We make handling equipment for machine shops and foundries and sell it through regional dealers, who install and service it themselves.
They lose orders on parts too heavy to lift by hand, so we want a floor-mounted six-axis industrial robot arm, 300 a year.

1. Carry 50 kg, gripper included, with its centre of gravity up to 150 mm in front of the tool flange and 100 mm to the side.
2. Reach 2 m from the vertical axis to the tool flange with the arm stretched out, and turn at least 300° about that axis.
3. With full load and one axis at a time, move at least 100°/s on the three main axes and 200°/s on the three wrist axes.
4. Tool face to ISO 9409-1-80-6-M8. The foot takes M20 bolts and fits on a 600 mm square, cable plugs not counted.
5. Weigh no more than 500 kg.
6. Run on 380 V three-phase and 8 kW. We buy the control cabinet with its six drives separately; the arm ends in sockets for it.
7. Work three shifts indoors at 5 to 45 °C, in dust and oil mist.
8. Hold the load when power fails, and let a fitter free any axis without the cabinet. The three main axes need solid end stops that hold at full load, speed and reach, as ISO 10218-1 asks.
9. Moving cables last 5 million cycles. A dealer can change them with the arm bolted down, swap a damaged wrist without fine adjustment, and re-zero every axis with a simple gauge.
10. Works cost below €15,000 without the cabinet.
11. We turn, mill, grind, cut gears, laser-cut, bend, weld, paint and assemble. Around us are iron, steel, aluminium and zinc foundries, forges, plastic and rubber moulders, extruders, spring makers and hardening shops.

---

**What 50 kg at 2 m asks of the shoulder**

I size for a load 200 mm in front of the flange, not 150, because dealers will fit longer grippers than they admit. The shoulder stands 200 in front of the vertical axis, the upper arm is 860 long, and the wrist centre lies 920 forward and 137 above the elbow axis. Stretched out, the wrist centre is at 200 + 860 + 930 = 1,990 mm and the flange 174 further, at 2,164.

From A2 the load's lever is 2.16 m, so it brings 490 N × 2.16 m = 1,060 Nm. The links add about 1,270 Nm by my estimate, 2,330 in all. A bare drive would need a larger reducer and motor. A counterweight of the same effect adds mass and swings behind the arm. A gas cylinder is compact, but dealers would have to recharge it. I choose two nested steel springs in a swinging barrel that pull on a pin 154 from A2. With the arm level they give about 6.9 kN × 0.153 m = 1,060 Nm. The worst load left on A2 is about 1,500 Nm, by estimate. A 1,600 Nm reducer at 160:1 covers that only if the estimate holds, and its 4.5 kW motor gives 14.3 × 160 = 2,290 Nm before losses. This is the first choice that the cost aim decides.

For A3 I consider a parallel rod with its motor down at the shoulder. That would take a 12 kg motor off the elbow, worth 12 × 9.81 × 0.86 = 101 Nm on A2. But a parallelogram locks before 180°, and I want 210° at the elbow. So A3 gets its own motor there. The load needs 490 × 1.30 = 637 Nm, and forearm and wrist about 300 more by estimate. The reducer is rated at 1,000 Nm, and the motor gives 9.6 × 135 = 1,300 before losses.

A1 only accelerates. Loaded and stretched, the arm has about 520 kg m², so the 2,800 Nm peak brings it to 100°/s in 1.75 × 520 / 2,800 = 0.33 s. Its 3 kW motor, the same as on A3, gives 9.6 × 125 = 1,200 Nm before losses into a hollow 1,180 Nm reducer. The reducer's bearing takes 3,900 Nm of tilting in running and 7,800 for a moment. A2 can peak at 4,000, so the controller has to limit it.

All six reducers are cycloidal units with their own main bearings, so only A5 needs a joint bearing besides, a thin ball bearing in the far cheek of its fork.

**A wrist without motors in it**

Three 3.5 kg motors out at the wrist would add about 94 Nm to A3, and their cables would have to follow A4 through ±300°. Instead the three 1 kW motors sit above the elbow, with their middles 6 mm forward of the A3 axis, and drive three concentric shafts: Ø50 for A4, Ø30 for A5 and Ø12 for A6. Nothing electrical runs along the forearm. The price is more gears, and a controller that must correct A5 and A6 when A4 turns, and A6 when A5 does.

A4 and A5 go through 32:53 spur pairs and 49:1 reducers, which gives 3.2 × 81 = 260 Nm before losses. At my 200 mm the load brings 490 × 0.374 = 183 Nm and the hand about 10. A4 is rated at 200 Nm and A5 at 195, so there is little to spare there. At the brief's own offsets it is 166 + 10 = 176 Nm. A6 is direct at 59:1. It is rated at 135 Nm, and the 100 mm side offset needs 49.

The A6 shaft is slender. On its two ends alone it would whirl near 2,500 rpm, below the 2,950 it runs at. A ball bearing and a needle bearing 105 apart hold its front end nearly square and lift that to about 4,800, by estimate.

The wrist holds its input gears on a spindle of its own, with a shim that sets the mesh at the bench. The middle shaft slides in that spindle and the A6 shaft in a splined coupling. So the wrist comes off after twelve M6 screws, and neither a new wrist nor a warm forearm disturbs a mesh.

**Castings, bar and plate at 300 a year**

Base, turret, upper arm and balancer barrel are sand-cast ductile iron: stiff, cheap, and none of them reaches past the elbow. Elbow housing, forearm tube, wrist body and tilting housing are sand-cast A356, because they ride further out. Dies would not pay at this volume. Sand asks for 1.2° of draft and about 3 mm of stock on machined faces. The forearm tube is Ø106 outside and Ø86 inside. A hit on the A3 stop brings 33 kN × 0.131 m = 4.3 kNm, and even all of that makes only 65 MPa in the tube.

The A4 housing and the wrist's covers are machined from 6061. The spur gears outside the reducers are hobbed from 16MnCr5 and case-hardened, and only their bores are ground; the mitre gears are bought. Shafts are turned and ground. Flat steel covers and panels are laser-cut S235. The cable clamps are milled from acetal bar, since five shapes would need five moulds.

**Stops for the main axes**

A2 and A3 land on polyurethane blocks. The front A2 block takes 2,460 mm² × 20 MPa × 24 mm = 1,180 J, the rear one about 950, and each at the elbow, of a softer grade, 1,270 mm² × 14 MPa × 25 mm = 440. A1 meets a Ø30 pin of S355. At peak torque the force is 2,800 / 0.19 = 14.7 kN, and 57 mm of lever gives about 318 MPa against a yield of 345, so the pin stays elastic. At full speed it bends and is renewed.

**Twelve leads through three joints**

Each motor and each encoder has its own thin lead. All twelve lie in a loose turn inside the base and climb through a Ø58 tube on A1, with over 1 m between clamps to share the twist. Eight go on in two Ø20 conduits that loop across A2, run inside the upper arm and loop round A3. I lay those loops at R100 and R70, against a conduit rating of R50. The harness is clamped to its connector plate and leaves through the base window with it.

**Building and servicing**

The turret takes the A1 reducer, the base, the A2 drive and then the balancer, which is closed in a press. The upper arm follows, then the elbow, the forearm with its shafts, the wrist motors and the bench-built wrist. Diamond dowels clock the joints while spigots centre them. Each axis has a pair of Ø6 reamed holes for the zeroing gauge. Six guarded buttons in the base free one brake each. Their 24 V comes from outside through a service plug, which isn't in the model yet. It is to be sold with the arm and takes the cabinet's place on the power socket; the arm must be slung first.

**Against the brief**

- 50 kg at the stated offsets: met on the wrist, 176 Nm against 195. Not shown on A2 and A3, where 1,500 of 1,600 and 940 of 1,000 Nm rest on estimated link masses; these have to be worked out before release.
- Reach: met, 2,164 mm stretched out. With the flange pointing down it is 1,990.
- Turn: met, 340°.
- Speed: met, 100°/s on each main axis, where the stops set the limit, and 220°/s on the slowest wrist axis.
- Tool face and M20 bolts: met, with six M8 on an 80 mm circle and Ø22 holes in the foot. Foot: met, 486 × 493 mm over the sockets.
- Mass: met at 415 kg by estimate; weigh the first one.
- 380 V: met. 8 kW: to be tested. A2 and A3 lifting together at rated torque and full speed need about 4.5 kW at the joints. A1 at its peak adds up to 2,800 × 1.75 = 4.9 kW, so the controller has to cap the sum.
- Dust, oil mist and heat: to be tested. Lip seals, O-rings and flange sealant close the gear rooms. Three shifts: not shown; the lives of reducers, bearings and springs are still to be calculated.
- Holding without power: to be tested. Every motor has a brake, and the one on A2 must hold 1,500 / 160 = 9.4 Nm. Freeing each axis: not shown until the service plug is designed.
- End stops: missed on A2, where a hit overloads the A1 bearing; to be tested on A1 and A3. By my sums the pin and the blocks take the energy. At the 140, 110 and 130°/s that the motors can give, all three axes would miss. A1 would carry about 1.6 kJ with its rotor, and I count on 1.3 from the pin. The A2 arm would carry about 710 J and its rotor 260, A3 280 and 80. So the drives are limited to 100°/s on all three. A1 then brings 1.6 × (100 / 140)² = 0.8 kJ, A2 970 × (100 / 110)² = 800 J and A3 360 × (100 / 130)² = 213 J. But the weight pushes on while a block gives way. At the front A2 stop the springs leave about 1,100 Nm of it, and 1,100 × 24 / 149 = 177 J more makes 977. A block 24 wide would take only 860, so this one is 32 wide and takes 1,180. Its peak is 99 kN instead of 72, and the lug behind it is 8 mm higher and about 9 thicker to match. The rear one has only 15 mm to give, which adds about 110 J: 910 against 950, too close for estimated masses, so it needs weighed links or a larger block. Its force rises evenly to 2 × 910 J / 14.7 mm = 124 kN. On A3 940 × 25 / 131 = 180 from the weight makes 393. Polyurethane of 95 Shore A would take 380, so these blocks are of 50 Shore D and take 440. The 60 Shore D used on A2 would stop A3 even from 130°/s, but with about 50 kN on aluminium lugs, and the wrist motor above the rear one leaves it little room to grow. For 2 × 393 J / 23.6 mm = 33 kN instead of 26 it is 2 mm higher. A full hit on an A2 stop tilts the A1 bearing with up to 124 kN × 0.161 m = 20 kNm, far past the 7.8 it takes for a moment. So the A2 stops need more travel and less force, or A1 a stronger bearing, before release. The test must then show that it still carries the arm, and that reducer is renewed after such a hit. No stop is sized for a free fall. The service plug that brings the fitter's 24 V therefore also has to short the motor windings, so that a freed axis sinks slowly; how slowly is to be tested.
- Cable life: to be tested, and my main worry. Made up straight with the forearm level, the hoses would twist by up to 185°/m round A3, against a rating of 180. So they are made up to lie straight with the forearm raised 35°, the middle of its 210°. It then turns them 105° either way instead of up to 140, for 185 × 105 / 140 = 139°/m. With the upper arm more than about 55° forward and the forearm raised more than about 100°, the loops can sag to where a wrist motor may nip them. The controller has to bar those poses, which the model's joint ranges still allow, and a test has to set the limit.
- Cable change, wrist swap and zeroing on site: met by the layout, with plugs of at most Ø36 for the Ø58 tube, twelve screws at the wrist and gauge holes on every axis. The gauge itself is still to be drawn.
- €15,000: not costed; that needs quotes for reducers, motors and castings before release. The balancer, three motor types for six axes, sand castings and bar-cut clamps serve it.

The tests of the stops and of the freed axes hold up the arm's release because people could be hurt, that of the hoses because they could wear out early.

design.py (build123d, millimetres) builds the pieces and their assembly, and ends with product, the parts list, where each made piece names the folder of its shop programs. Its other words: bodies: what moves as one, the first standing still; joins: how the copies of a body hold; joints: a tree, each at 0 in the pose drawn; loops: pins that close a linkage; couples: gears, screws, belts and cables; springs: their two ends; cables: drawn only; order: each copy with the way it comes from, and how far; show: about six seconds of the product at work; stands: false if it is held, hung or bolted down; mounted: what a wall, door or bench holds; carries: the load of its use; yearly: how many are made in a year; spec: the ratings, loads, sizes and flows of such a product; drives: what moves each axis; tools: tool points with their payload. Part 1 of 5:

FILE: design.py
"""Six-axis industrial robot, 50 kg at 2 m reach, with a spring balancer and a shaft-driven wrist."""

import math
from collections import namedtuple
from functools import cache

from build123d import *


X, Y, Z = Vector(1, 0, 0), Vector(0, 1, 0), Vector(0, 0, 1)
STANDING = (Align.CENTER, Align.CENTER, Align.MIN)
HANGING = (Align.CENTER, Align.CENTER, Align.MAX)

# ---------------------------------------------------------------- kinds of feature

Turned = namedtuple("Turned", "outside inside grooves mouth recesses", defaults=((), (), None, ()))  # steps, grooves and a bore's recesses are (diameter, from, to) along z; mouth: a bore's wider chamfer
Holes = namedtuple("Holes", "spots up d depth how sink through pitch", defaults=("drill", None, False, None))  # sink: (diameter, depth)
Seat = namedtuple("Seat", "floor up d height void fit", defaults=(0, False))  # a round cut standing on its floor; void: open already
Flat = namedtuple("Flat", "floor up width length height")  # a faced rectangle with corners of FLAT_CORNER
Key = namedtuple("Key", "width height length in_shaft in_hub")  # DIN 6885 A
Gear = namedtuple("Gear", "module teeth start end")
Mitre = namedtuple("Mitre", "module teeth face bore hub_d back key tight", defaults=(0,))  # tight: off the bore
Ring = namedtuple("Ring", "bore outside width")
Spring = namedtuple("Spring", "outside wire coils free")
Motor = namedtuple("Motor", "frame length flange pilot pcd screw shaft_d shaft_l key power_plug signal_plug")
Plug = namedtuple("Plug", "thread d length angled")
Reducer = namedtuple("Reducer", "case carrier case_holes carrier_holes face_ring case_dowel carrier_dowel")
Clip = namedtuple("Clip", "seat groove width radial")  # a retaining ring
Clamp = namedtuple("Clamp", "size grooves middle", defaults=(0,))  # one half; a groove is (place across, its diameter, the cable's); middle: from the screw, along the cable
Run = namedtuple("Run", "out corners into")  # of a cable between two places: straight on from one to its first corner, the corners between, and from its last corner into the other
Buffer = namedtuple("Buffer", "length width height y inner angle")  # along y, along the radius, and the way it is squeezed; its middle lies at y, on the radius at that angle
Dog = namedtuple("Dog", "z inner outer start end tip")  # a block on the arm's back, about an axis at z; it lies between the places of the buffers start and end
Screws = namedtuple("Screws", "d length places painted standard", defaults=(False, "ISO4762"))

PITCH = {3: 0.5, 4: 0.7, 5: 0.8, 6: 1, 8: 1.25, 10: 1.5, 12: 1.75}
CLEAR = {3: 3.4, 4: 4.5, 5: 5.5, 6: 6.6, 8: 9, 10: 11, 12: 13.5}
CAP_HEAD = {3: (5.5, 2.5), 4: (7, 3), 5: (8.5, 4), 6: (10, 5), 8: (13, 6), 10: (16, 8), 12: (18, 10)}  # head, socket
LEAD = 0.5  # lead-in chamfer of every spigot, shaft and seat
SLIP, TIGHT, SNUG, RUN = 0.05, 0.04, 0.01, 0.06  # off a spigot, onto a pressed shaft, against a bearing's ring, off a running shaft
WARM = 0.03  # a fit in aluminium that is still tight 45 K warmer. Fast bearings sit only SNUG, which takes 15 um of their C3 play, and shoulders and rings locate them
SHRUNK = 0.02  # off the bore of each gear of the A6 train, which is warmed to go on: the fit holds 40 Nm against 4.7 at peak, so that no reversal reaches a key
DRAFT, STOCK = 1.2, 3  # castings: degrees, and machining stock
CORD, GLAND_DEPTH, GLAND_WIDTH = 2, 1.5, 2.7  # O-rings
BACKLASH, FLAT_CORNER = 0.1, 10
DOWEL_L, GAUGE_D = {6: 12, 8: 16}, 6
DOWEL_PRESS = 0.02  # onto a dowel's shank: r6 in an H7 hole
DOWEL_LAND, DOWEL_FLANK = 1.5, 30  # a dowel's diamond head: the width of its two lands, and the degrees at which its flats fall away from them


def frame(origin=(0, 0, 0), up=Z, turn=0):
    """A place whose z is up; its x is the product's x, or y where up leans toward x."""
    return Location(Plane(origin, x_dir=Y if abs(up.X) > 0.5 else X, z_dir=up)) * Rot(0, 0, turn)


def polar(radius, angle):
    return radius * math.cos(math.radians(angle)), radius * math.sin(math.radians(angle))


def radial(angle):
    """A direction in the side view, from x toward z."""
    x, z = polar(1, angle)
    return Vector(x, 0, z)


def at_angles(centre, up, pcd, angles):
    return [(frame(centre, up) * Pos(*polar(pcd / 2, angle))).position for angle in angles]


def bolt_circle(centre, up, pcd, count, start=None):
    """Evenly spaced spots, half a step off the x axis unless start is given."""
    first = 180 / count if start is None else start
    return at_angles(centre, up, pcd, [first + 360 * k / count for k in range(count)])


def tapped(spots, up, d, depth, through=False, sink=None, pitch=None):
    return Holes(spots, up, d, depth, "tap", sink, through, pitch or PITCH[d])


def clearance(spots, up, d, depth, sink=None):
    return Holes(spots, up, CLEAR[d], depth, "drill", sink, True)


def dowel_hole(centre, up, pcd, angle, d):
    """Takes one half of the dowel that clocks a joint"""
    return Holes(at_angles(centre, up, pcd, [angle]), up, d, DOWEL_L[d] / 2 + 1, "ream")


def facing(place, hole):
    """The hole across the joint from this one, whose piece lies at place."""
    return hole._replace(spots=[(place * Pos(hole.spots[0])).position], up=place.position - (place * Pos(hole.up)).position)


def zero_hole(spot, up, depth=8, through=False):
    """Each axis has a pair of these, which a gauge with one or two pins lines up to zero its encoder"""
    return Holes([spot], up, GAUGE_D, depth, "ream", through=through)


def clip_groove(clip, face, way):
    """The groove of a retaining ring that stands against a face, on its side way."""
    return clip.groove, *sorted((face, face + way * (clip.width + 0.1)))


def pilot_depth(holes):
    """A blind thread is drilled three pitches deeper than it is tapped."""
    return holes.depth + (0 if holes.through else 3 * holes.pitch)


def shifted(spots, by):
    return [Vector(spot) + by for spot in spots]


def heads(place, holes):
    """Where the screws of these clearance holes bear."""
    return [place * frame(Vector(spot) - holes.up * (holes.sink[1] if holes.sink else 0), holes.up) for spot in holes.spots]


def gland(d, middle):
    return d - 2 * GLAND_DEPTH, middle - GLAND_WIDTH / 2, middle + GLAND_WIDTH / 2


def around(steps, start, end, play=0.1):
    """The bore in which these steps turn, from start to end."""
    joints = [a[2] + (play if a[0] > b[0] else -play) for a, b in zip(steps, steps[1:])]
    ends = [min(max(z, start), end) for z in (start, *joints, end)]
    return [(step[0] + play, a, b) for step, a, b in zip(steps, ends, ends[1:]) if b > a]


def tip_d(gear):
    return gear.module * (gear.teeth + 2)


def meshing(driver, driven, toward, driver_turn=0):
    """The turn of a driven wheel, standing at the angle toward from its driver, that brings a gap onto a tooth."""
    return toward + 180 + 180 / driven.teeth + (toward - driver_turn) * driver.teeth / driven.teeth


# ---------------------------------------------------------------- axes and pose

SHOULDER_X, SHOULDER_Z = 200, 420
ARM_LENGTH, FOREARM_RISE, FOREARM_LENGTH, FLANGE_DROP = 860, 137, 920, 174
BASE_TURN, ARM_LEAN, WRIST_BEND = 8, 5.5, 90
A1_RANGE, A2_RANGE, A3_RANGE = (-170, 170), (-60, 110), (-140, 70)  # from straight ahead, from upright, from this pose

BASE = Rot(0, 0, BASE_TURN)
ARM = Pos(SHOULDER_X, 0, SHOULDER_Z) * Rot(0, -ARM_LEAN, 0)
ELBOW = Pos((ARM * Pos(0, 0, ARM_LENGTH)).position)
FOREARM = ELBOW * frame((0, 0, FOREARM_RISE), X)  # z runs along the forearm, from A3
WRIST = ELBOW * Pos(FOREARM_LENGTH, 0, FOREARM_RISE)

# ---------------------------------------------------------------- bought units

KEY_4, KEY_5, KEY_6, KEY_8, KEY_10 = Key(4, 4, 14, 2.5, 1.8), Key(5, 5, 12, 3, 2.3), Key(6, 6, 20, 3.5, 2.8), Key(8, 7, 20, 4, 3.3), Key(10, 8, 32, 5, 3.3)
B_6901, B_6202, B_6005, B_6805 = Ring(12, 24, 6), Ring(15, 35, 11), Ring(25, 47, 12), Ring(25, 37, 7)
B_6807, B_6808, B_6909, NEEDLES, SHIM = Ring(35, 47, 7), Ring(40, 52, 7), Ring(45, 68, 12), Ring(12, 16, 10), Ring(37, 47, 0.5)
CLIP_25 = Clip(25, 23.9, 1.2, 3)  # DIN 471; its lugs stand free, and are left off
SNAP_12, SNAP_35 = Clip(12, 11.4, 1, 1.3), Clip(35, 34, 1.5, 2.3)  # snap rings without lugs, series SW
SNAP_24, SNAP_37, SNAP_68 = Clip(24, 24.8, 1.2, 1.75), Clip(37, 38.2, 1.5, 2.3), Clip(68, 69.2, 1.5, 2.3)  # and series SB
TUBE_SEAL, SHAFT_SEAL, CHEEK_SEAL, END_CAP = Ring(70, 90, 10), Ring(48, 62, 8), Ring(40, 52, 7), Ring(0, 55, 6)
CENTRE_SEAL, MIDDLE_SEAL, SPINDLE_SEAL = Ring(12, 18, 3), Ring(28, 35, 4), Ring(35, 42, 4)  # narrow lip seals, series G
TRUNNION_BUSH, EYE_BUSH, ROD_BUSH, GUIDE_BUSH = Ring(25, 28, 12), Ring(25, 28, 30), Ring(28, 32, 20), Ring(14, 16, 15)
GREASE_D, GREASE_PITCH, GREASE_L, GREASE_COLLAR = 10, 1, 8, (14, 3)  # DIN 908

MAIN_POWER, MAIN_SIGNAL = Plug(23, 27, 44, True), Plug(17, 21, 38, True)
WRIST_POWER, WRIST_SIGNAL = Plug(17, 21, 30, False), Plug(12, 16, 30, False)
HOSE_PLUGS = Plug(32, 36, 40, False), Plug(27, 31, 36, False)  # power and signal: neither goes on the other's socket
SOCKET_L, ANGLED_REACH, PILOT_L = 8, 16, 6
MOTOR_180 = Motor(180, 235, 18, 114.3, 200, 12, 35, 45, KEY_10, MAIN_POWER, MAIN_SIGNAL)
MOTOR_130 = Motor(130, 220, 14, 110, 145, 8, 24, 35, KEY_8, MAIN_POWER, MAIN_SIGNAL)
MOTOR_80 = Motor(80, 168, 10, 70, 90, 5, 19, 30, KEY_6, WRIST_POWER, WRIST_SIGNAL)
BRAKE_FROM, ENCODER_FROM, ENCODER_DOME = 0.62, 0.82, 16  # shares of a motor's length; the big motors' round end cap


def motor_holes(motor, centre, up, depth, through=False):
    return tapped(bolt_circle(centre, up, motor.pcd, 4), up, motor.screw, depth, through)


def grease_port(spot, up, depth):
    return tapped([spot], up, GREASE_D, depth, True, (GREASE_COLLAR[0] + 2, 2), GREASE_PITCH)


def reducer(case, carrier, bore, case_holes, carrier_holes, face_ring, case_dowel, carrier_dowel):
    """Outline of a cycloidal reducer: z runs from the output face, which has an O-ring of bore face_ring, toward the input; the last step of the case is its spigot, or the first if that is narrower."""
    spigot_d, spigot_from, end = case[-1] if case[-1][0] <= case[0][0] else case[0]
    return Reducer(Turned(case, around(carrier, case[0][1], case[-1][2]), [gland(spigot_d, (spigot_from + end) / 2)]), Turned(carrier, bore),
                   case_holes, carrier_holes, face_ring, case_dowel, carrier_dowel)


A1_CASE_PCD, A1_CASE_COUNT, A1_CARRIER_PCD, A1_CARRIER_COUNT = 234, 10, 136, 12
A1_HOLLOW, A1_MOTOR_ANGLE, A1_GREASE_R = 72, 82, 43
A1_WHEEL, A1_PINION = Gear(2, 85, 99, 111), Gear(2, 25, -46, -32)
A1_WHEEL_HUB = Turned([(90, 70, 76), (98, 76, 84), (90, 84, A1_WHEEL.start)], [(A1_HOLLOW, 70, A1_WHEEL.start)])
A1_REDUCER = reducer(
    [(210, 8, 56), (250, 56, 72), (210, 72, 92)], [(170, 0, 24), (186, 24, 76), (170, 76, 92)], [(A1_HOLLOW, 0, 69), *around(A1_WHEEL_HUB.outside, 69, 92)],
    clearance(bolt_circle((0, 0, 56), Z, A1_CASE_PCD, A1_CASE_COUNT, A1_MOTOR_ANGLE + 180 / A1_CASE_COUNT), -Z, 10, 16),
    [tapped(bolt_circle((0, 0, 0), Z, A1_CARRIER_PCD, A1_CARRIER_COUNT), -Z, 10, 21), Holes([(-A1_GREASE_R, 0, 0)], -Z, 8, 69)], 100,
    dowel_hole((0, 0, 72), Z, A1_CASE_PCD, A1_MOTOR_ANGLE + 180, 8), dowel_hole((0, 0, 0), -Z, A1_CARRIER_PCD, 0, 8))
A2_CASE_PCD, A2_CASE_COUNT, A2_CARRIER_PCD, A2_CARRIER_COUNT = 220, 12, 140, 12
A2_REDUCER = reducer(
    [(202, 12, 47), (238, 47, 67), (202, 67, 99)], [(170, 0, 26), (184, 26, 84), (170, 84, 99)], [(29, 0, 86), (50, 86, 99)],
    clearance(bolt_circle((0, 0, 47), Z, A2_CASE_PCD, A2_CASE_COUNT), -Z, 10, 20),
    [tapped(bolt_circle((0, 0, 0), Z, A2_CARRIER_PCD, A2_CARRIER_COUNT), -Z, 10, 21)], 100,
    dowel_hole((0, 0, 67), Z, A2_CASE_PCD, 0, 8), dowel_hole((0, 0, 0), -Z, A2_CARRIER_PCD, 0, 8))
A3_CASE_PCD, A3_CASE_COUNT, A3_GROUPS = 192, 12, (30, 150, 270)
A3_OUTER = 140, [group + 13.5 * (k - 2.5) for group in A3_GROUPS for k in range(6)]  # circle, angles
A3_INNER = 104, [group + 10 * side for group in A3_GROUPS for side in (-1, 1)]
A3_REDUCER = reducer(
    [(176, 22, 30), (208, 30, 47), (176, 47, 83)], [(160, 0, 21), (146, 21, 30), (158, 30, 70), (146, 70, 83)], [(23, 0, 65), (38, 65, 83)],
    clearance(bolt_circle((0, 0, 30), Z, A3_CASE_PCD, A3_CASE_COUNT), -Z, 8, 17),
    [tapped([spot for circle in (A3_OUTER, A3_INNER) for spot in at_angles((0, 0, 0), -Z, *circle)], -Z, 8, 17)], 80,
    dowel_hole((0, 0, 47), Z, A3_CASE_PCD, 0, 8), dowel_hole((0, 0, 0), -Z, A3_OUTER[0], A3_GROUPS[0] + 60, 8))
A4_CASE_PCD, A4_CASE_COUNT, A4_CARRIER_PCD, A4_CARRIER_COUNT, A4_PILOT = 172, 12, 104, 12, 60
A4_INPUT = Turned([(56, 6, 30), (64, 30, 50), (56, 50, 80)], [(32, 6, 50), (B_6909.bore, 50, 80)])
A4_REDUCER = reducer(
    [(186, 26, 48), (118, 48, 76)], [(123, 0, 25), (92, 25, 36), (102, 36, 66), (92, 66, 76)], [(A4_PILOT, 0, 5), *around(A4_INPUT.outside, 5, 76)],
    tapped(bolt_circle((0, 0, 48), Z, A4_CASE_PCD, A4_CASE_COUNT), Z, 8, 18),
    [tapped(bolt_circle((0, 0, 0), Z, A4_CARRIER_PCD, A4_CARRIER_COUNT), -Z, 6, 14)], 80,
    dowel_hole((0, 0, 48), Z, A4_CASE_PCD, 180, 6), dowel_hole((0, 0, 0), -Z, A4_CARRIER_PCD, 180, 6))
A5_CASE_PCD, A5_CASE_COUNT, A5_CARRIER_PCD, A5_COVER_RING = 136, 16, 70, 112
A5_CARRIER_ANGLES = [way * 30 * k for way in (-1, 1) for k in range(1, 6)]  # none where the wrist's nose bore runs
A5_INPUT = Turned([(25, -15, 2), (36, 2, 16), (44, 16, 34), (36, 34, 46), (20, 46, 57)])
A5_SHIELD = Turned([(102, 49, 57.5)], [(92, 49, 54.5), (20.1, 54.5, 57.5)])  # carries the input's far end
A5_REDUCER = reducer(
    [(120, 4, 38), (148, 38, 50)], [(END_CAP.outside - SLIP, -4, 0), (90, 0, 14), (100, 14, 38), (90, 38, 48)], around(A5_INPUT.outside[1:], -4, 48),
    clearance(bolt_circle((0, 0, 50), Z, A5_CASE_PCD, A5_CASE_COUNT), Z, 5, 12),
    [clearance(at_angles((0, 0, 48), Z, A5_CARRIER_PCD, A5_CARRIER_ANGLES), Z, 6, 48)], 80,
    dowel_hole((0, 0, 38), -Z, A5_CASE_PCD, 0, 6), dowel_hole((0, 0, 0), -Z, A5_CARRIER_PCD, 0, 6))
A6_CASE_PCD, A6_CASE_COUNT, A6_CARRIER_PCD, A6_CARRIER_COUNT, A6_CARRIER_TURN, A6_PILOT = 114, 12, 64, 6, 15, 40
A6_INPUT = Turned([(20, 5, 12), (26, 12, 20), (20, 20, 37), (B_6202.bore + SNUG, 37, 62), (12, 62, 79)])
A6_REDUCER = reducer(
    [(126, 1, 23), (80, 23, 35)], [(76, 0, 17), (54, 17, 22), (62, 22, 31), (54, 31, 35)], [(A6_PILOT, 0, 4), *around(A6_INPUT.outside[:3], 4, 35)],
    clearance(bolt_circle((0, 0, 1), Z, A6_CASE_PCD, A6_CASE_COUNT), -Z, 5, 22),
    [tapped(bolt_circle((0, 0, 0), Z, A6_CARRIER_PCD, A6_CARRIER_COUNT, A6_CARRIER_TURN), -Z, 6, 13)], 46,
    dowel_hole((0, 0, 23), Z, A6_CASE_PCD, 180, 6), dowel_hole((0, 0, 0), -Z, A6_CARRIER_PCD, 30 - A6_CARRIER_TURN, 6))
A1_RATIO, A2_RATIO, A3_RATIO, A4_RATIO, A5_RATIO, A6_RATIO = 36.75, 160, 135, 49, 49, 59
INPUT_STEM, INPUT_WEB, END_SCREW = 50, 8, 6  # input gears of A2 and A3, from the motor shaft's end; their teeth belong to the reducer and are left plain
A2_INPUT = Turned([(28, -INPUT_STEM, -INPUT_WEB), (48, -INPUT_WEB, 37)], [(CLEAR[END_SCREW], -INPUT_STEM, 0), (MOTOR_180.shaft_d, 0, 37)])
A3_INPUT = Turned([(22, -INPUT_STEM, -INPUT_WEB), (36, -INPUT_WEB, 28)], [(CLEAR[END_SCREW], -INPUT_STEM, 0), (MOTOR_130.shaft_d, 0, 28)])

# ---------------------------------------------------------------- cable clamps and buffers

HOSE_D, POWER_LEAD, SIGNAL_LEAD, THIN_LEAD, EARTH_LEAD, SQUEEZE = 20, 10, 7, 6, 4, 0.5
# What a drive flexes is thin robot lead, one for each motor and each encoder: fine strands, thin-walled ETFE cores and a PUR jacket, rated for 5 million cycles
# at a radius of 7.5 diameters and 180 degrees of twist a metre. The two hoses are only conduit for four such leads each: corrugated PUR, rated for a radius of 50 in motion
MAIN_LEAD, WRIST_LEAD, HOSE_BORE, LEAD_RATING, HOSE_RATING = 7, 6, 16, 7.5, 50
BUNDLE = {"A3": (MAIN_LEAD, -4.4, 0), "A4": (WRIST_LEAD, 0.6, 4.1), "A5": (WRIST_LEAD, 4.9, 0), "A6": (WRIST_LEAD, 0.6, -4.1)}  # the leads of one hose: diameter, across, up
BUNDLE_GROOVE = HOSE_BORE, 14.3
HOSE_CLAMP = Clamp((76, 20, 12.5), [(-23, HOSE_D, HOSE_D), (23, HOSE_D, HOSE_D)])
HARNESS_CLAMP, HOSE_SEAT = Clamp((76, 30, 12.5), [(u, *BUNDLE_GROOVE) for u, _, _ in HOSE_CLAMP.grooves], -5), 12  # grips both bundles, and in wider seats at its mouth the ends of their hoses
LEAD_CLAMP = Clamp((52, 20, 8), [(u, 8, MAIN_LEAD) for u in (-16, 16)])
ELBOW_CLAMP = Clamp((66, 30, 20), [(-18, HOSE_D, HOSE_D), (18, HOSE_D, HOSE_D)])
COMB_CLAMP = Clamp((102, 20, 13), [*[(u, *BUNDLE_GROOVE) for u in (37, -37)],
                                   *[(u, 8, MAIN_LEAD) for u in (20.5, -9.5, 9.5, -20.5)]])  # both bundles, the leads of A1 and those of A2
CLAMP_WASHER, CLAMP_BOSS = Ring(6.4, 12, 1.6), 26  # ISO 7089
# At 100 degrees a second with 50 kg, A2 brings up to 977 J and A3 393 J, rotors and weight included. Squeezed to half their height, with the screw heads still sunk, the urethane
# buffers take 1,180 J in front of the shoulder and 950 J behind it, where the balancer leaves only 15 of stroke (60 Shore D, a mean 20 MPa), and 440 J at the elbow (50 Shore D, 14 MPa).
# Lugs and dogs are sized for the peaks of 99, 124 and 33 kN. The angles are those on the turret and on the elbow as they touch
A2_FRONT, A2_REAR = Buffer(84, 32, 48, -67, 133, -39), Buffer(62, 56, 30, -56, 133, 187)
A3_FRONT, A3_REAR = [Buffer(44, 34, 50, -109, 114, angle) for angle in (31, 143)]
BUFFER_FLOOR, STOP_PAST = 10, 0.5  # under the screw heads; degrees beyond the range at which a buffer touches


def buffer_holes(buffer):
    return clearance([(way * buffer.length / 4, 0, buffer.height) for way in (-1, 1)], Z, 6, buffer.height, (12, buffer.height - BUFFER_FLOOR))


def buffer_seat(buffer, way, z, draft):
    """Under a buffer that faces anticlockwise (way 1) or clockwise about an axis at z; toward +y it leans back with the draft."""
    out, lean = radial(buffer.angle + 90 * way), math.radians(draft)
    middle = Vector(0, buffer.y, z) + radial(buffer.angle) * (buffer.inner + buffer.width / 2) - out * buffer.height / 2
    return Location(Plane(middle, x_dir=Y * math.cos(lean) - out * math.sin(lean), z_dir=out * math.cos(lean) + Y * math.sin(lean)))


def buffer_threads(buffer, seat):
    return tapped([(seat * Pos(u, 0)).position for u, _, _ in buffer_holes(buffer).spots], seat.z_axis.direction, 6, 12)


def stop_face(buffer, way, root, *radii):
    """Points in the side view of the face that meets a buffer on its anticlockwise (way 1) or clockwise side, at the depth root from which that face is drafted."""
    off = radial(buffer.angle + 90 * way) * (buffer.height / 2 - abs(buffer.y - root) * math.tan(math.radians(DRAFT)))
    return [(x + off.X, z + off.Z) for x, z in (polar(radius, buffer.angle) for radius in radii)]


def clamp_top(place, clamp):
    return place * Pos(0, 0, 2 * clamp.size[2])


def clamp_thread(place):
    return tapped([place.position], (place * Pos(Z)).position - place.position, 6, 14)


# ---------------------------------------------------------------- base

BASE_HALF, PAD_FROM, PAD_TO, PAD_H = 243, 124, 174, 28
SKIRT_HALF, SKIRT_FROM, SKIRT_TO = 229, 5, 20
NECK_R, RIM_R, BASE_H = 146, 128, 158
BELL = [(222, SKIRT_TO - 1), (216, 33), (196, 57), (167, 86), (153, 108), (NECK_R + 2, 130)]  # radius, height
BELL_ROOM = [(195, SKIRT_FROM), (189, 30), (172, 51), (147, 74)]
DECK_FROM, DECK_SEAT, DECK_TO = 84, 104, 108
BOLT_R, BOLT_SPREAD, JACK_R, JACK_SPREAD = 270, 44, 285, 21  # along and across each diagonal
BAY_HALF, BAY_FACE, BAY_H, BAY_WALL = 118, 224, 98, 16  # connector bay
WINDOW_HALF, WINDOW_FROM, WINDOW_TO = 104, 28, 80
PLATE_Z, PLATE_T, PLATE_H = (WINDOW_FROM + WINDOW_TO) / 2, 4, 82
PLATE_SPAN, HATCH_SPAN, PLATE_EDGE = (-116, 8), (9, 116), 7  # the hatch comes off by itself, so that the cell is changed with the cabinet on
PLATE_SCREWS, HATCH_SCREWS = [[(u, way * (PLATE_H / 2 - PLATE_EDGE)) for u in (start + PLATE_EDGE, end - PLATE_EDGE) for way in (-1, 1)] for start, end in (PLATE_SPAN, HATCH_SPAN)]
STOP_FROM, STOP_TO, STOP_REACH = 133, 153, 197
STOP_LUG = [(STOP_REACH, 9), (NECK_R + 12, 19), (NECK_R - 8, 34)]  # half its plan
TUBE_SEAT, TUBE_BORE, TUBE_TOP, LINER_SEAT, LINER_L, LINER_LIP = 68, 58, 240, 64, 10, (76, 5)
PAN_R, PAN_T, PAN_TOP, PAN_PCD, PAN_ANGLES, PAN_LUG_D = 192, 2, 8, 366, (0, 150, 210, 285), 22  # the slack loop of the harness lies on this pan; its lugs stand clear of loop and bay
A1_AT, A1_ZERO = Pos(0, 0, DECK_SEAT), polar((NECK_R + RIM_R + 1) / 2, 150)


def on_pads(reach, spreads):
    return [(Rot(0, 0, 45 + 90 * k) * Pos(reach, spread, PAD_H)).position for k in range(4) for spread in spreads]


BASE_CARRIER_HOLES = clearance(shifted(A1_REDUCER.carrier_holes[0].spots, Z * DECK_FROM), -Z, 10, DECK_SEAT - DECK_FROM, (18, 2))
BASE_DRAINS = Holes(at_angles((0, 0, DECK_TO), Z, 220, (15, 65, 150, 210, 270, 330)), Z, 9, DECK_TO - DECK_FROM, through=True)  # none over the connector bay
A1_DRAIN_AT = Vector(-155, 0, (DECK_FROM + DECK_SEAT) / 2)  # old grease leaves through the carrier and the deck
A1_DRAIN = tapped([A1_DRAIN_AT], -X, GREASE_D, 14, True, pitch=GREASE_PITCH)
A1_DRAIN_BORE = Holes([A1_DRAIN_AT], -X, GREASE_D - GREASE_PITCH, -A1_DRAIN_AT.X - A1_GREASE_R)
BASE_JACK_HOLES = Holes(on_pads(JACK_R, (-JACK_SPREAD, JACK_SPREAD)), Z, 9, PAD_H + STOCK, through=True)
EARTH_AT, EARTH_BOSS = Vector(60, 148, 66), 22  # a bare spot face on a boss straight behind the hatch
EARTH_HOLE = tapped([EARTH_AT], Y, 6, 11)
BASE_JIG_HOLES = [A1_DRAIN_BORE, A1_DRAIN, EARTH_HOLE]
PAN_THREADS = tapped(at_angles((0, 0, PAN_TOP), Z, PAN_PCD, PAN_ANGLES), -Z, 5, 10)
PAN_HOLES = clearance(shifted(PAN_THREADS.spots, -Z * PAN_T), -Z, 5, PAN_T)
LUG, LUG_REACH, LUG_BARREL, LOCK_WASHER = Ring(6.4, 12, 1), 9, (5, 12), Ring(6.4, 11, 0.7)  # DIN 6798 A
PLATE_AT = frame((0, BAY_FACE, PLATE_Z), Y)
BASE_FEET = [Flat((Rot(0, 0, 90 * k) * Pos((PAD_FROM + BASE_HALF) / 2, (PAD_FROM + BASE_HALF) / 2)).position, -Z, BASE_HALF - PAD_FROM + 8, BASE_HALF - PAD_FROM + 8, STOCK) for k in range(4)]
FLOOR_BOLTS = Holes(on_pads(BOLT_R, (-BOLT_SPREAD, BOLT_SPREAD)), Z, 22, PAD_H, through=True)  # for M20
FLOOR_DOWELS = Holes(on_pads(BOLT_R, (0,)), Z, 16, PAD_H, "ream", through=True)
FLOOR_SPOT_FACES = [Seat(spot - Z * 2, Z, 40, STOCK) for spot in FLOOR_BOLTS.spots]  # for washers to ISO 7089
BASE_DOWEL = facing(A1_AT, A1_REDUCER.carrier_dowel)
BASE_CUTS = [
    BASE_CARRIER_HOLES,
    Seat(EARTH_AT, Y, EARTH_BOSS + 4, STOCK),
    *[Seat(spot, -Z, PAN_LUG_D + 8, PAN_TOP - SKIRT_FROM) for spot in PAN_THREADS.spots],
    PAN_THREADS,
    Seat((0, 0, DECK_SEAT), Z, A1_REDUCER.carrier.outside[0][0] + SLIP, DECK_TO - DECK_SEAT, 0, True),
    Seat((0, 0, DECK_FROM - 1), Z, TUBE_SEAT, DECK_SEAT - DECK_FROM + 1, 0, True),
    BASE_JACK_HOLES,
    BASE_DRAINS,
    Flat(PLATE_AT.position - Z * 2, Y, 2 * BAY_HALF + 4, BAY_H + 2 * FLAT_CORNER, 2 * STOCK),
    tapped([(PLATE_AT * Pos(u, v)).position for u, v in PLATE_SCREWS + HATCH_SCREWS], Y, 5, 9),
    BASE_DOWEL,
    zero_hole((*A1_ZERO, BASE_H), Z, 10),
    Holes([(-A1_GREASE_R, 0, DECK_SEAT)], Z, 11, DECK_SEAT - A1_DRAIN_AT.Z + 5),
    Seat(A1_DRAIN_AT, -X, GREASE_COLLAR[0] + 4, 15),
]
LINER_AT = TUBE_TOP - LINER_LIP[1]
CABLE_TUBE = Turned([(TUBE_SEAT + 2 * TIGHT, DECK_FROM + 2, DECK_SEAT), (TUBE_SEAL.bore, DECK_SEAT, LINER_AT)],
                    [(TUBE_BORE, DECK_FROM + 2, LINER_AT - LINER_L), (LINER_SEAT, LINER_AT - LINER_L, LINER_AT)], mouth=2)
TUBE_LINER = Turned([(LINER_SEAT + 2 * TIGHT, LINER_AT - LINER_L + 0.5, LINER_AT), (LINER_LIP[0], LINER_AT, TUBE_TOP)], [(TUBE_BORE, LINER_AT - LINER_L + 0.5, TUBE_TOP)], mouth=2)  # the harness twists against this

# Connector plate, and the hatch with the brake release board, in the plate's frame
SOCKETS_U, SOCKET_BODY, SOCKET_FLANGE, SOCKET_PITCH, SOCKET_FLANGE_T, SOCKET_FRONT, SOCKET_REAR = (-76, -20), 40, 50, 40, 4, 22, 30
BOARD_U, BOARD_SIZE, BOARD_T, BOARD_GAP = 56, (88, 46), 1.6, 15
BOARD_HOLES = [(u, v) for u in (-39, 39) for v in (-18, 18)]
BOARD_HEADERS, CELL_HOLES, CELL_HOLE_D = [(-35, 0), (35, 0)], [(-23.24, 6), (23.24, -6)], 2.64
BUTTONS = [(u, v) for v in (-11, 11) for u in (-22, 0, 22)]
BUTTON_D, BUTTON_PITCH, BUTTON_TABS, BUTTON_PIN, BUTTON_NUT, POST_AF = 12, 0.75, 2.5, 1.0, (14, 2), 5.5
GUARD_T, GUARD_HOLE = 6, 16  # the buttons lie 4 below the guard's face
PLATE_FRONT = BASE * PLATE_AT * Pos(0, 0, PLATE_T)
BOARD_AT = BASE * PLATE_AT * Pos(BOARD_U, 0, -BOARD_GAP) * Rot(180, 0, 0)
PLATE_HOLES, HATCH_HOLES = [clearance([(u, v, PLATE_T) for u, v in spots], Z, 5, PLATE_T) for spots in (PLATE_SCREWS, HATCH_SCREWS)]
POST_HOLES = clearance([(BOARD_U + u, v, PLATE_T) for u, v in BOARD_HOLES], Z, 3, PLATE_T)
GUARD_AT = PLATE_FRONT * Pos(BOARD_U, 0)
GUARD_HOLES = clearance([(u, v, GUARD_T) for u, v in BOARD_HOLES], Z, 3, GUARD_T)
# The harness is clamped on a tongue that is MIG welded to the plate, and comes out through the window with it
TONGUE_X, TONGUE_FROM, TONGUE_W, TONGUE_T, TONGUE_TOP = sum(SOCKETS_U) / 2, 136, 16, 6, 45
BASE_CLAMP_AT = frame((TONGUE_X, TONGUE_FROM + COMB_CLAMP.size[1] / 2, TONGUE_TOP), Z, 180)
TONGUE_THREAD = tapped([BASE_CLAMP_AT.position], Z, 6, TONGUE_T, True)
SOCKET_SCREWS = [(u * SOCKET_PITCH / 2, v * SOCKET_PITCH / 2) for u in (-1, 1) for v in (-1, 1)]
SOCKET_THREADS = tapped([(centre + u, v, PLATE_T) for centre in SOCKETS_U for u, v in SOCKET_SCREWS], Z, 4, PLATE_T, True)

# ---------------------------------------------------------------- turret

TURRET_SEAT = DECK_SEAT + A1_REDUCER.case.outside[1][2]
TABLE_R, TABLE_TOP, DOME_R, DOME_TOP, COLLAR_R, COLLAR_TOP = 160, 208, 106, 231, 52, 237
APRON_FROM, APRON_TO, APRON_REAR, TABLE_STOCK = 184, 213, -228, 5
GEAR_ROOM_D, GEAR_ROOM_TOP, TOWER_TOP, TOWER_HALF = 180, 218, 248, 69
A1_MOTOR_XY = polar(A1_WHEEL.module * (A1_WHEEL.teeth + A1_PINION.teeth) / 2, A1_MOTOR_ANGLE)
A1_MOTOR_AT = Pos(*A1_MOTOR_XY, TOWER_TOP)
PINION_POCKET = 5 - A1_PINION.start  # its depth under the motor's face: it opens into the reducer's seat
HUB_FACE = -135  # y of both carriers that bear the upper arm
A2_AT = frame((SHOULDER_X, HUB_FACE, SHOULDER_Z), Y)
RING_R, RING_FACE, RING_BACK, RING_FLOOR = 130, HUB_FACE + A2_REDUCER.case.outside[1][2], 8, -14
A2_MOTOR_AT = frame((SHOULDER_X, RING_BACK, SHOULDER_Z), Y, -90)
PIVOT_X, PIVOT_Z, PIVOT_R, BALANCER_Y, CHEEK_GAP, CHEEK_T, PIVOT_PAD = -258, 372, 36, -110, 89, 24, 2
NEAR_CHEEK_FROM, NEAR_CHEEK_TO = BALANCER_Y - CHEEK_GAP, BALANCER_Y - CHEEK_GAP - CHEEK_T
FAR_CHEEK_FROM, FAR_CHEEK_TO = BALANCER_Y + CHEEK_GAP, BALANCER_Y + CHEEK_GAP + CHEEK_T
PIVOT_REACH = CHEEK_GAP + CHEEK_T + PIVOT_PAD
# Outlines are circles (x, z, radius) joined by their tangents, anticlockwise; a negative radius is a hollow.
CHEEK_REAR = [(PIVOT_X, PIVOT_Z, PIVOT_R), (-301, 236, -73), (APRON_REAR + 4, 191, 4)]
NEAR_CHEEK = [*CHEEK_REAR, (66, 191, 4), (66, 208, 4), (48, 352, -138)]
CHEEK_POCKETS = [[(-204, 218, 5), (-121, 216, 5), (-121, 277, 5), (-213, 350, 5), (-244, 322, 5), (-219, 252, -10)], [(-96, 226, 4), (-66, 226, 4), (-96, 252, 4)]]
FAR_CHEEK = [*CHEEK_REAR, (130, 191, 4), (150, 500, 22), (-128, 500, -100)]
FAR_WINDOW = [(-58, 238, 10), (56, 238, 10), (56, 316, 10), (-6, 354, 18), (-58, 322, 10)]
STRUT_POCKET = [(48, 404, 6), (48, 452, 6), (-40, 412, 6), (-30, 396, 6)]
LEG = [(76, 194, 4), (158, 194, 4), (SHOULDER_X, SHOULDER_Z, RING_R - 3)]
LEG_POCKETS = [[(90, 240, 6), (120, 240, 6), (120, 296, 6), (90, 322, 6)], [(144, 240, 6), (166, 240, 6), (192, 274, 6), (144, 284, 6)]]
LEG_FACE, LEG_FLOOR, POCKET_DEPTH = -63, -22, 9
# A buttress behind the leg's front edge carries the torque of A1 from the table into the shoulder ring
LEG_BUTTRESS = [(0, 106, 156, 286), (64, 108, 132, 204)]  # y, both ends of its foot along x, its top
LEG_BUTTRESS_FOOT, LEG_BUTTRESS_SLANTS = 190, (42, 47)  # z; degrees of its rear and its front flank
LIFT_PADS, LIFT_PAD, LIFT_FACE = [(-90, 197), (50, 197)], 40, NEAR_CHEEK_TO - PIVOT_PAD
FAR_LIFT_FACE = 182  # a like pair of pads, and a thread on the ring above the centre of gravity for a steadying sling
CHEEK_PAD, CHEEK_PAD_SCREWS = (-31, 195, 38, 26), (-37, -25)  # x, z, width, height
TABLE_PAD, TABLE_PAD_FACE, TABLE_PAD_SCREWS = (-38, 220, 44, 26), -106, (-46, -28)
PIN_D, PIN_CAP, PIN_CAP_T, PIN_PCD = TRUNNION_BUSH.bore, 66, 6, 48
# The A1 stop pin is elastic under the drive's peak torque; hit at full speed it bends, takes up 0.8 kJ of the 1.3 that it can, and is renewed. With its set screw out
# and the pin anywhere but over the connector bay, it drops clear of its socket above the bell and leaves rearward through the open relief
STOP_X, STOP_D, STOP_SOCKET, STOP_RELIEF, STOP_LOCK_Z, STOP_NECK, STOP_SLEEVE = -190, 30, (200, 245), 56, 230, 24, Ring(23, 36, 22)
STOP_BOSS, STOP_BOSS_FACES = (STOP_X, 224, 68, 68), (-30, 32)
STOP_PIN = Turned([(STOP_NECK + 3, STOP_FROM - 3, STOP_FROM + STOP_SLEEVE.width), (STOP_D - SLIP, STOP_FROM + STOP_SLEEVE.width, STOP_SOCKET[1])],
                  (), [(STOP_D - 4, STOP_LOCK_Z - 4.5, STOP_LOCK_Z + 4.5), (STOP_NECK, STOP_FROM, STOP_FROM + STOP_SLEEVE.width)])
STOP_LOCK = tapped([(STOP_X, STOP_BOSS_FACES[1], STOP_LOCK_Z)], Y, 8, STOP_BOSS_FACES[1] - STOP_D / 2 + 1, True)
A2_LUG_ROOT, A2_LUG_BORE, A2_ZERO_Y, DRAIN_ANGLE, DRAIN_Y, DRAIN_HALF = RING_R - 12, 252, -55, -54, -26, 10  # the front lug holds the drain, and reaches so many degrees past it
FRONT_LUG_FACE, REAR_LUG_FACE = [stop_face(buffer, way, 0, A2_LUG_ROOT, buffer.inner + buffer.width + 1) for buffer, way in ((A2_FRONT, -1), (A2_REAR, 1))]
DRAIN_R = Vector(FRONT_LUG_FACE[1]).dot(Vector(polar(1, DRAIN_ANGLE)))
A2_LUGS = {A2_FRONT: [*FRONT_LUG_FACE, polar(DRAIN_R / math.cos(math.radians(DRAIN_HALF)), DRAIN_ANGLE - DRAIN_HALF), polar(A2_LUG_ROOT, -72)],
           A2_REAR: [*REAR_LUG_FACE, (-183, -58), (-121, -104), (-100, -60)]}  # from A2
MOTOR_BOSS_D, MOTOR_BOSS_TOP = 26, RING_FLOOR - 13  # four in the A2 grease room keep the motor's threads blind
TURRET_CLAMP_AT = frame((31, -80, 253), Z, 200)  # between A1 and A2; both hoses begin here, and leave under the lowest swing of the balancer's rod
LEAD_CLAMP_AT = {"A1": frame((-100, FAR_CHEEK_TO, 290), Y, 85), "A2": frame((112, FAR_CHEEK_TO, 286), Y, -75)}
PIVOTS = [((PIVOT_X, BALANCER_Y + side * PIVOT_REACH, PIVOT_Z), Y * side) for side in (-1, 1)]
TURRET_CLAMP_HOLES = [  # for holding the casting on the machine
    Holes([(-150, -170, APRON_TO), (-200, -50, APRON_TO), (48, -176, APRON_TO)], Z, 9, APRON_TO - APRON_FROM, through=True),
    Holes(at_angles((0, 0, TABLE_TOP), Z, 2 * TABLE_R - 24, (40, 162)), Z, 9, TABLE_TOP - TURRET_SEAT + TABLE_STOCK, through=True),
    Holes([(x, FAR_CHEEK_TO, z) for x, z in ((105, 262), (158, 262), (-140, 366), (-88, 322))], Y, 9, FAR_CHEEK_TO - LEG_FLOOR, through=True)]
TURRET_GREASE = [grease_port((*polar(76, angle), DOME_TOP - 1), Z, DOME_TOP - GEAR_ROOM_TOP) for angle in (160, 225)]
DRAIN_BOSS_AT = Pos(SHOULDER_X, 0, SHOULDER_Z) * Rot(0, -DRAIN_ANGLE, 0)
DRAIN_FACE = DRAIN_BOSS_AT * Pos(DRAIN_R, 0, 0) * Rot(0, 0, -DRAFT) * Pos(0, DRAIN_Y, 0)
DRAIN_AT, DRAIN_WAY = DRAIN_FACE.position, DRAIN_FACE.x_axis.direction
TURRET_DRAIN = tapped([DRAIN_AT], DRAIN_WAY, GREASE_D, 14, True, pitch=GREASE_PITCH)
DRAIN_BORE = Holes([DRAIN_AT], DRAIN_WAY, GREASE_D - GREASE_PITCH, DRAIN_R - A2_REDUCER.case.outside[2][0] / 2 + 7, through=True)
DRIVER_WAY = Holes([TURRET_CLAMP_AT.position + Z * 134], Z, 10, 44, through=True)  # through the rear lug to the harness clamp's screw
TURRET_JIG_HOLES = [
    DRIVER_WAY, DRAIN_BORE, TURRET_DRAIN, STOP_LOCK, *map(clamp_thread, (TURRET_CLAMP_AT, *LEAD_CLAMP_AT.values())),
    tapped([(x, TABLE_PAD_FACE, TABLE_PAD[1] + 6) for x in TABLE_PAD_SCREWS], -Y, 6, 9),
    tapped([(x, LIFT_FACE, CHEEK_PAD[1]) for x in CHEEK_PAD_SCREWS], -Y, 4, 8),
]

TURRET_CUTS = [
    *TURRET_CLAMP_HOLES,
    *TURRET_JIG_HOLES,
    Seat((0, 0, TURRET_SEAT), -Z, 2 * TABLE_R + 4, TABLE_STOCK, A1_REDUCER.case.outside[2][0] - 2 * STOCK),
    Seat((0, 0, TURRET_SEAT + 22), -Z, A1_REDUCER.case.outside[2][0] + SLIP, 22, GEAR_ROOM_D, True),
    Seat((0, 0, GEAR_ROOM_TOP + TUBE_SEAL.width), -Z, TUBE_SEAL.outside, TUBE_SEAL.width, TUBE_SEAL.bore + 8, True),
    tapped(shifted(A1_REDUCER.case_holes.spots, Z * (DECK_SEAT + A1_REDUCER.case_holes.depth)), -Z, 10, 17),
    facing(A1_AT, A1_REDUCER.case_dowel),
    zero_hole((*A1_ZERO, TURRET_SEAT), -Z, TABLE_TOP - TURRET_SEAT, True),
    Seat((STOP_X, 0, STOP_SOCKET[0]), -Z, STOP_RELIEF, STOP_SOCKET[0] - APRON_FROM),
    Flat((APRON_REAR + FLAT_CORNER, 0, STOP_SOCKET[0]), -Z, STOP_RELIEF - FLAT_CORNER, STOP_D + 10, STOP_SOCKET[0] - APRON_FROM),
    Seat((STOP_X, 0, STOP_SOCKET[1]), -Z, STOP_D, STOP_SOCKET[1] - STOP_SOCKET[0], 0, True),
    Flat(A1_MOTOR_AT.position + Y * 2, Z, 2 * TOWER_HALF + 6, 2 * TOWER_HALF + 2, STOCK + 2),
    Seat(A1_MOTOR_AT.position - Z * (PILOT_L + 1), Z, MOTOR_130.pilot + SLIP, PILOT_L + 1, 0, True),
    Seat(A1_MOTOR_AT.position - Z * PINION_POCKET, Z, 60, PINION_POCKET - PILOT_L - 1),
    motor_holes(MOTOR_130, A1_MOTOR_AT.position, Z, 14),
    *TURRET_GREASE,
    Seat((SHOULDER_X, RING_FACE, SHOULDER_Z), -Y, A2_LUG_BORE - 4, STOCK, A2_REDUCER.case.outside[2][0] - 10),
    Seat((SHOULDER_X, RING_FACE + 34, SHOULDER_Z), -Y, A2_REDUCER.case.outside[2][0] + SLIP, 34, A2_REDUCER.case.outside[2][0] - 10, True),
    tapped(bolt_circle((SHOULDER_X, RING_FACE, SHOULDER_Z), -Y, A2_CASE_PCD, A2_CASE_COUNT), -Y, 10, 18),
    facing(A2_AT, A2_REDUCER.case_dowel),
    zero_hole((SHOULDER_X, A2_ZERO_Y, SHOULDER_Z + RING_R), Z, 10),
    *[Flat((x, y, z), up, LIFT_PAD + 6, LIFT_PAD + 6, STOCK) for x, z in LIFT_PADS for y, up in ((LIFT_FACE, -Y), (FAR_LIFT_FACE, Y))],
    *[tapped([(x, y, z) for x, z in LIFT_PADS], up, 12, 18) for y, up in ((LIFT_FACE, -Y), (FAR_LIFT_FACE, Y))],  # for eye bolts
    tapped([(SHOULDER_X, RING_FLOOR + 2, SHOULDER_Z + RING_R)], Z, 12, 20),
    Seat(A2_MOTOR_AT.position, Y, 2 * RING_R + 2, STOCK, MOTOR_180.pilot - 2 * STOCK - 2),
    Seat((SHOULDER_X, RING_FLOOR - 1, SHOULDER_Z), Y, MOTOR_180.pilot + SLIP, RING_BACK - RING_FLOOR + 1, MOTOR_180.pilot - 2 * STOCK - 2, True),
    motor_holes(MOTOR_180, A2_MOTOR_AT.position, Y, 21),
    *[Seat(centre, up, 2 * PIVOT_R + 2, STOCK) for centre, up in PIVOTS],
    *[Holes([centre], up, PIN_D, CHEEK_T + PIVOT_PAD, "ream", through=True) for centre, up in PIVOTS],
    *[tapped(bolt_circle(centre, up, PIN_PCD, 6, 0), up, 5, 12) for centre, up in PIVOTS],
]
HUB_FROM, PINION_WEB, KEYWAY_RELIEF = -8, 5, 4  # pinions, from the motor's face; a screw draws the web against the shaft's end

# ---------------------------------------------------------------- upper arm: z runs along it from A2

ARM_BACK, ARM_PARTING, ARM_RIM, ARM_CREST, ARM_WALL = -134, -146, -188, -232, 16
SHOULDER_R, ELBOW_R, HUB_PAD = 122, 97, -131
ARM_ROWS = [(70, -118, 118), (150, -110, 107), (285, -102, 92), (440, -98, 82), (600, -95, 81), (730, -96, 87)]  # z, rear edge, front edge
CREST_ENDS = (150, 64), (745, 49)  # z, radius
CREST_ROWS = [(290, -55, 50), (470, -50, 43), (640, -49, 44)]
LOWER_WELL = [(0, 0, 103), (0, 80, 62)]
UPPER_WELL = [(0, ARM_LENGTH, 78), (0, ARM_LENGTH - 84, 44)]
WELL_FLOOR, COVER_SEAT, COVER_R, COVER_T, COVER_PCD, COVER_RING = -153, -165, 97, 3, 180, 82
HUB_BOSS_R, HUB_BOSS_HOLLOW, HUB_BOSS_H, PLUG_BOSS_R, RIB_W, RIB_H = 38, 27, 10, 17, 10, 7
CRANK_X, CRANK_Z, CRANK_R, CRANK_FRONT, CRANK_BACK, CRANK_CAP, CRANK_PCD = -147, -46, 31, -171, -126, 50, 38
CRANK_LUG = [(CRANK_X, CRANK_Z, CRANK_R), (-124, -236, -152), (-46, -92, 8), (-104, 42, 8), (-200, 62, -86)]
PLATES_AT, NAME_PAD, NAME_PLATE, NAME_SCREWS, NAME_FACE = [(-3, 214), (-3, 657)], (78, 34), (74, 30, 2), (-22, 22), ARM_CREST - 2
CLAMPS_AT, CLAMP_SEAT = [(10, 122), (6, 756)], -169
A2_DOG = Dog(0, RING_R + 2, 168, A2_FRONT._replace(angle=A2_FRONT.angle + A2_RANGE[1] + STOP_PAST), A2_REAR._replace(angle=A2_REAR.angle + A2_RANGE[0] - STOP_PAST), -25)
A3_DOG = Dog(ARM_LENGTH, 113, 151, A3_REAR._replace(angle=A3_REAR.angle - A3_RANGE[0] - ARM_LEAN + STOP_PAST),
             A3_FRONT._replace(angle=360 + A3_FRONT.angle - A3_RANGE[1] - ARM_LEAN - STOP_PAST), -87)  # its end strikes a buffer on the elbow
A3_ZERO_ANGLE, A3_ZERO_Y = (A3_DOG.start.angle + A3_DOG.end.angle) / 2, (-109, -56)
A3_ZERO = radial(A3_ZERO_ANGLE)
BUTTRESS_X, BUTTRESS_W, BUTTRESS_FROM, BUTTRESS_TO, DOG_RIB, DOG_RIB_TOP = -76, 30, 152, 250, (0, 170, 206, 48), -166  # a buttress behind the A2 dog, and a rib under it in the tunnel
ARM_BUFFERS = [(buffer, buffer_seat(buffer, way, dog.z, DRAFT)) for dog, buffer, way in ((A2_DOG, A2_DOG.start, -1), (A2_DOG, A2_DOG.end, 1), (A3_DOG, A3_DOG.start, -1))]
ARM_CLAMP_HOLES = Holes([(way * x, ARM_BACK, z) for x, z in ((42, 104), (32, 766)) for way in (-1, 1)], Y, 9, ARM_BACK - WELL_FLOOR + 1, through=True)  # drains, which also hold it on the machine
A2_CARRIER_HOLES = clearance(bolt_circle((0, WELL_FLOOR, 0), -Y, A2_CARRIER_PCD, A2_CARRIER_COUNT), -Y, 10, HUB_FACE - WELL_FLOOR, (18, 2))
A3_CARRIER_HOLES = [clearance(at_angles((0, WELL_FLOOR, ARM_LENGTH), -Y, *circle), -Y, 8, HUB_FACE - WELL_FLOOR, (14, 2)) for circle in (A3_OUTER, A3_INNER)]
ARM_GREASE = [grease_port((0, y, z), -Y, HUB_FACE - y) for y, z in ((WELL_FLOOR, 0), (WELL_FLOOR - RIB_H, ARM_LENGTH))]
ARM_CUTS = [
    ARM_CLAMP_HOLES,
    *[cut for z, d in ((0, A2_REDUCER.carrier.outside[0][0]), (ARM_LENGTH, A3_REDUCER.carrier.outside[0][0]))
      for cut in (Seat((0, HUB_PAD, z), Y, d + 20, STOCK), Seat((0, HUB_FACE, z), Y, d + SLIP, HUB_PAD - HUB_FACE, 0, True))],
    Seat((CRANK_X, CRANK_BACK, CRANK_Z), Y, CRANK_CAP + 4, STOCK),
    Seat((0, COVER_SEAT, 0), -Y, 2 * COVER_R + 4, STOCK, 2 * COVER_RING - 4),
    tapped(bolt_circle((0, COVER_SEAT, 0), -Y, COVER_PCD, 8, 0), -Y, 5, 10),
    A2_CARRIER_HOLES,
    *A3_CARRIER_HOLES,
    *ARM_GREASE,
    *[facing(frame((0, HUB_FACE, z), Y), unit.carrier_dowel) for z, unit in ((0, A2_REDUCER), (ARM_LENGTH, A3_REDUCER))],
    *[buffer_threads(*seated) for seated in ARM_BUFFERS],
    zero_hole((0, A2_ZERO_Y, A2_DOG.outer), Z, A2_DOG.outer - A2_DOG.inner, True),
    zero_hole(Vector(0, A3_ZERO_Y[0], ARM_LENGTH) + A3_ZERO * A3_DOG.outer, A3_ZERO),
    Seat((CRANK_X, CRANK_FRONT, CRANK_Z), -Y, CRANK_CAP + 4, STOCK),
    Holes([(CRANK_X, CRANK_FRONT, CRANK_Z)], -Y, PIN_D, CRANK_BACK - CRANK_FRONT, "ream", through=True),
    tapped(bolt_circle((CRANK_X, CRANK_FRONT, CRANK_Z), -Y, CRANK_PCD, 8, 0), -Y, 4, 10),
    *[Flat((x, NAME_FACE, z), -Y, NAME_PAD[0] + 2, NAME_PAD[1] + 2, STOCK) for x, z in PLATES_AT],
    tapped([(x + u, NAME_FACE, z) for x, z in PLATES_AT for u in NAME_SCREWS], -Y, 5, ARM_WALL + 2, True),
    *[Seat((x, CLAMP_SEAT, z), -Y, CLAMP_BOSS, STOCK) for x, z in CLAMPS_AT],
    tapped([(x, CLAMP_SEAT, z) for x, z in CLAMPS_AT], -Y, 6, 13),
]
COVER_HOLES = clearance(bolt_circle((0, 0, COVER_T), Z, COVER_PCD, 8, 0), Z, 5, COVER_T)
NAME_HOLES = clearance([(u, 0, NAME_PLATE[2]) for u in NAME_SCREWS], Z, 5, NAME_PLATE[2])
COVER_AT = ARM * frame((0, COVER_SEAT, 0), -Y)
NAME_PLACES = [ARM * frame((x, NAME_FACE, z), -Y) for x, z in PLATES_AT]
CLAMP_PLACES = [ARM * frame((x, CLAMP_SEAT, z), -Y) for x, z in CLAMPS_AT]

# ---------------------------------------------------------------- balancer: x runs from its pivot to the crank pin

CRANK = (ARM * Pos(CRANK_X, BALANCER_Y, CRANK_Z)).position
EYE_X = math.hypot(CRANK.X - PIVOT_X, CRANK.Z - PIVOT_Z)
BALANCER = Pos(PIVOT_X, BALANCER_Y, PIVOT_Z) * Rot(0, math.degrees(math.atan2(PIVOT_Z - CRANK.Z, CRANK.X - PIVOT_X)), 0)
ALONG_BALANCER = BALANCER * frame(up=X)
BARREL_D, BARREL_BORE, BARREL_REAR, BARREL_FRONT, BARREL_END_T = 155, 139, -174, 234, 12
SQUARE, SQUARE_FROM, SQUARE_CORNER, BARREL_RIB, BARREL_BLEND = 156, 190, 14, 14, 12
TRUNNION_D, TRUNNION_FACE, TRUNNION_DEPTH = 56, 86, 13
BARREL_PADS, BARREL_PAD, BARREL_PAD_TOP, VENT_X, VENT_D = (-85, 108), (18, 76), 85, -36, 26
CAP_T, CAP_SPIGOT, CAP_SPIGOT_L, REAR_PLUG_D, REAR_PLUG_CAP, REAR_PLUG_T, REAR_PLUG_PCD = 12, 142, 3, 40, 72, 6, 57
CAP_SCREWS = [polar(84, 45 + 90 * k + side * 11) for k in range(4) for side in (-1, 1)]
ROD_THREAD, ROD_PITCH, ROD_BORE, ROD_FROM, EYE_R, EYE_NECK, EYE_NECK_W, EYE_THREAD_L = 22, 1.5, 15, -150, 26, 50, 36, 27
PISTON_D, PISTON_T, PISTON_L = 135, 12, 26
OUTER_PILOT, INNER_PILOT, PILOT_STEP, CAP_PILOT_L, JACK_PCD = 106, 80, 3, 7, 104  # both springs are centred at both ends, the inner one stands on the outer one's pilots
SPRING_FROM, SPRING_TO = ROD_FROM + PISTON_T, BARREL_FRONT - CAP_SPIGOT_L  # the cap is fitted and taken off in a press
OUTER_SPRING, INNER_SPRING = Spring(133, 13, 9.5, 475), Spring(101, 10, 12, 455)  # right and left hand, ends ground, shot-peened and set; 29 N/mm and 2.9 kN in this pose
SPRING_WIRE = "silicon-chromium 54SiCr6, induction-tempered, 1900 MPa"
OUTER_SEATS, INNER_SEATS = (SPRING_FROM, SPRING_TO), (SPRING_FROM + PILOT_STEP, SPRING_TO - PILOT_STEP)
CAP_STEPS = [(INNER_PILOT, INNER_SEATS[1] - CAP_PILOT_L, INNER_SEATS[1]), (OUTER_PILOT, INNER_SEATS[1], SPRING_TO), (CAP_SPIGOT - SLIP, SPRING_TO, BARREL_FRONT + 1)]
GUIDE_FROM, GUIDE_TO = -200, 96
BARREL_ENDS = [
    Seat((BARREL_FRONT, 0, 0), X, 1.4 * SQUARE, STOCK + 2), Seat((SPRING_TO - 1, 0, 0), X, CAP_SPIGOT, CAP_SPIGOT_L + 1, BARREL_BORE, True),
    Seat((BARREL_REAR, 0, 0), -X, 1.4 * SQUARE, STOCK + 2), Seat((BARREL_REAR + BARREL_END_T + 1, 0, 0), -X, REAR_PLUG_D, BARREL_END_T + 1, REAR_PLUG_D - 2 * STOCK, True)]
BARREL_CUTS = [
    *[cut for side in (-1, 1) for cut in (
        Seat((0, side * TRUNNION_FACE, 0), Y * side, TRUNNION_D + 4, STOCK),
        Seat((0, side * (TRUNNION_FACE - TRUNNION_DEPTH), 0), Y * side, TRUNNION_BUSH.outside, TRUNNION_DEPTH, 0, True))],
    tapped([(BARREL_FRONT, y, z) for y, z in CAP_SCREWS], X, 8, 21),
    tapped(bolt_circle((BARREL_REAR, 0, 0), -X, REAR_PLUG_PCD, 4), -X, 6, BARREL_END_T, True),
    tapped(bolt_circle((BARREL_REAR, 0, 0), -X, JACK_PCD, 2, 0), -X, 10, BARREL_END_T, True),  # two jack screws here hold the piston while the eye is pinned or unpinned
    tapped([(x, y, BARREL_PAD_TOP) for x in BARREL_PADS for y in (-27, 27)], Z, 6, 9),
    Holes([(VENT_X, 0, -BARREL_PAD_TOP)], -Z, 5, BARREL_PAD_TOP - BARREL_BORE / 2 + 1, through=True),
]
CAP_HOLES = clearance([(y, z, BARREL_FRONT + CAP_T) for y, z in CAP_SCREWS], Z, 8, CAP_T)
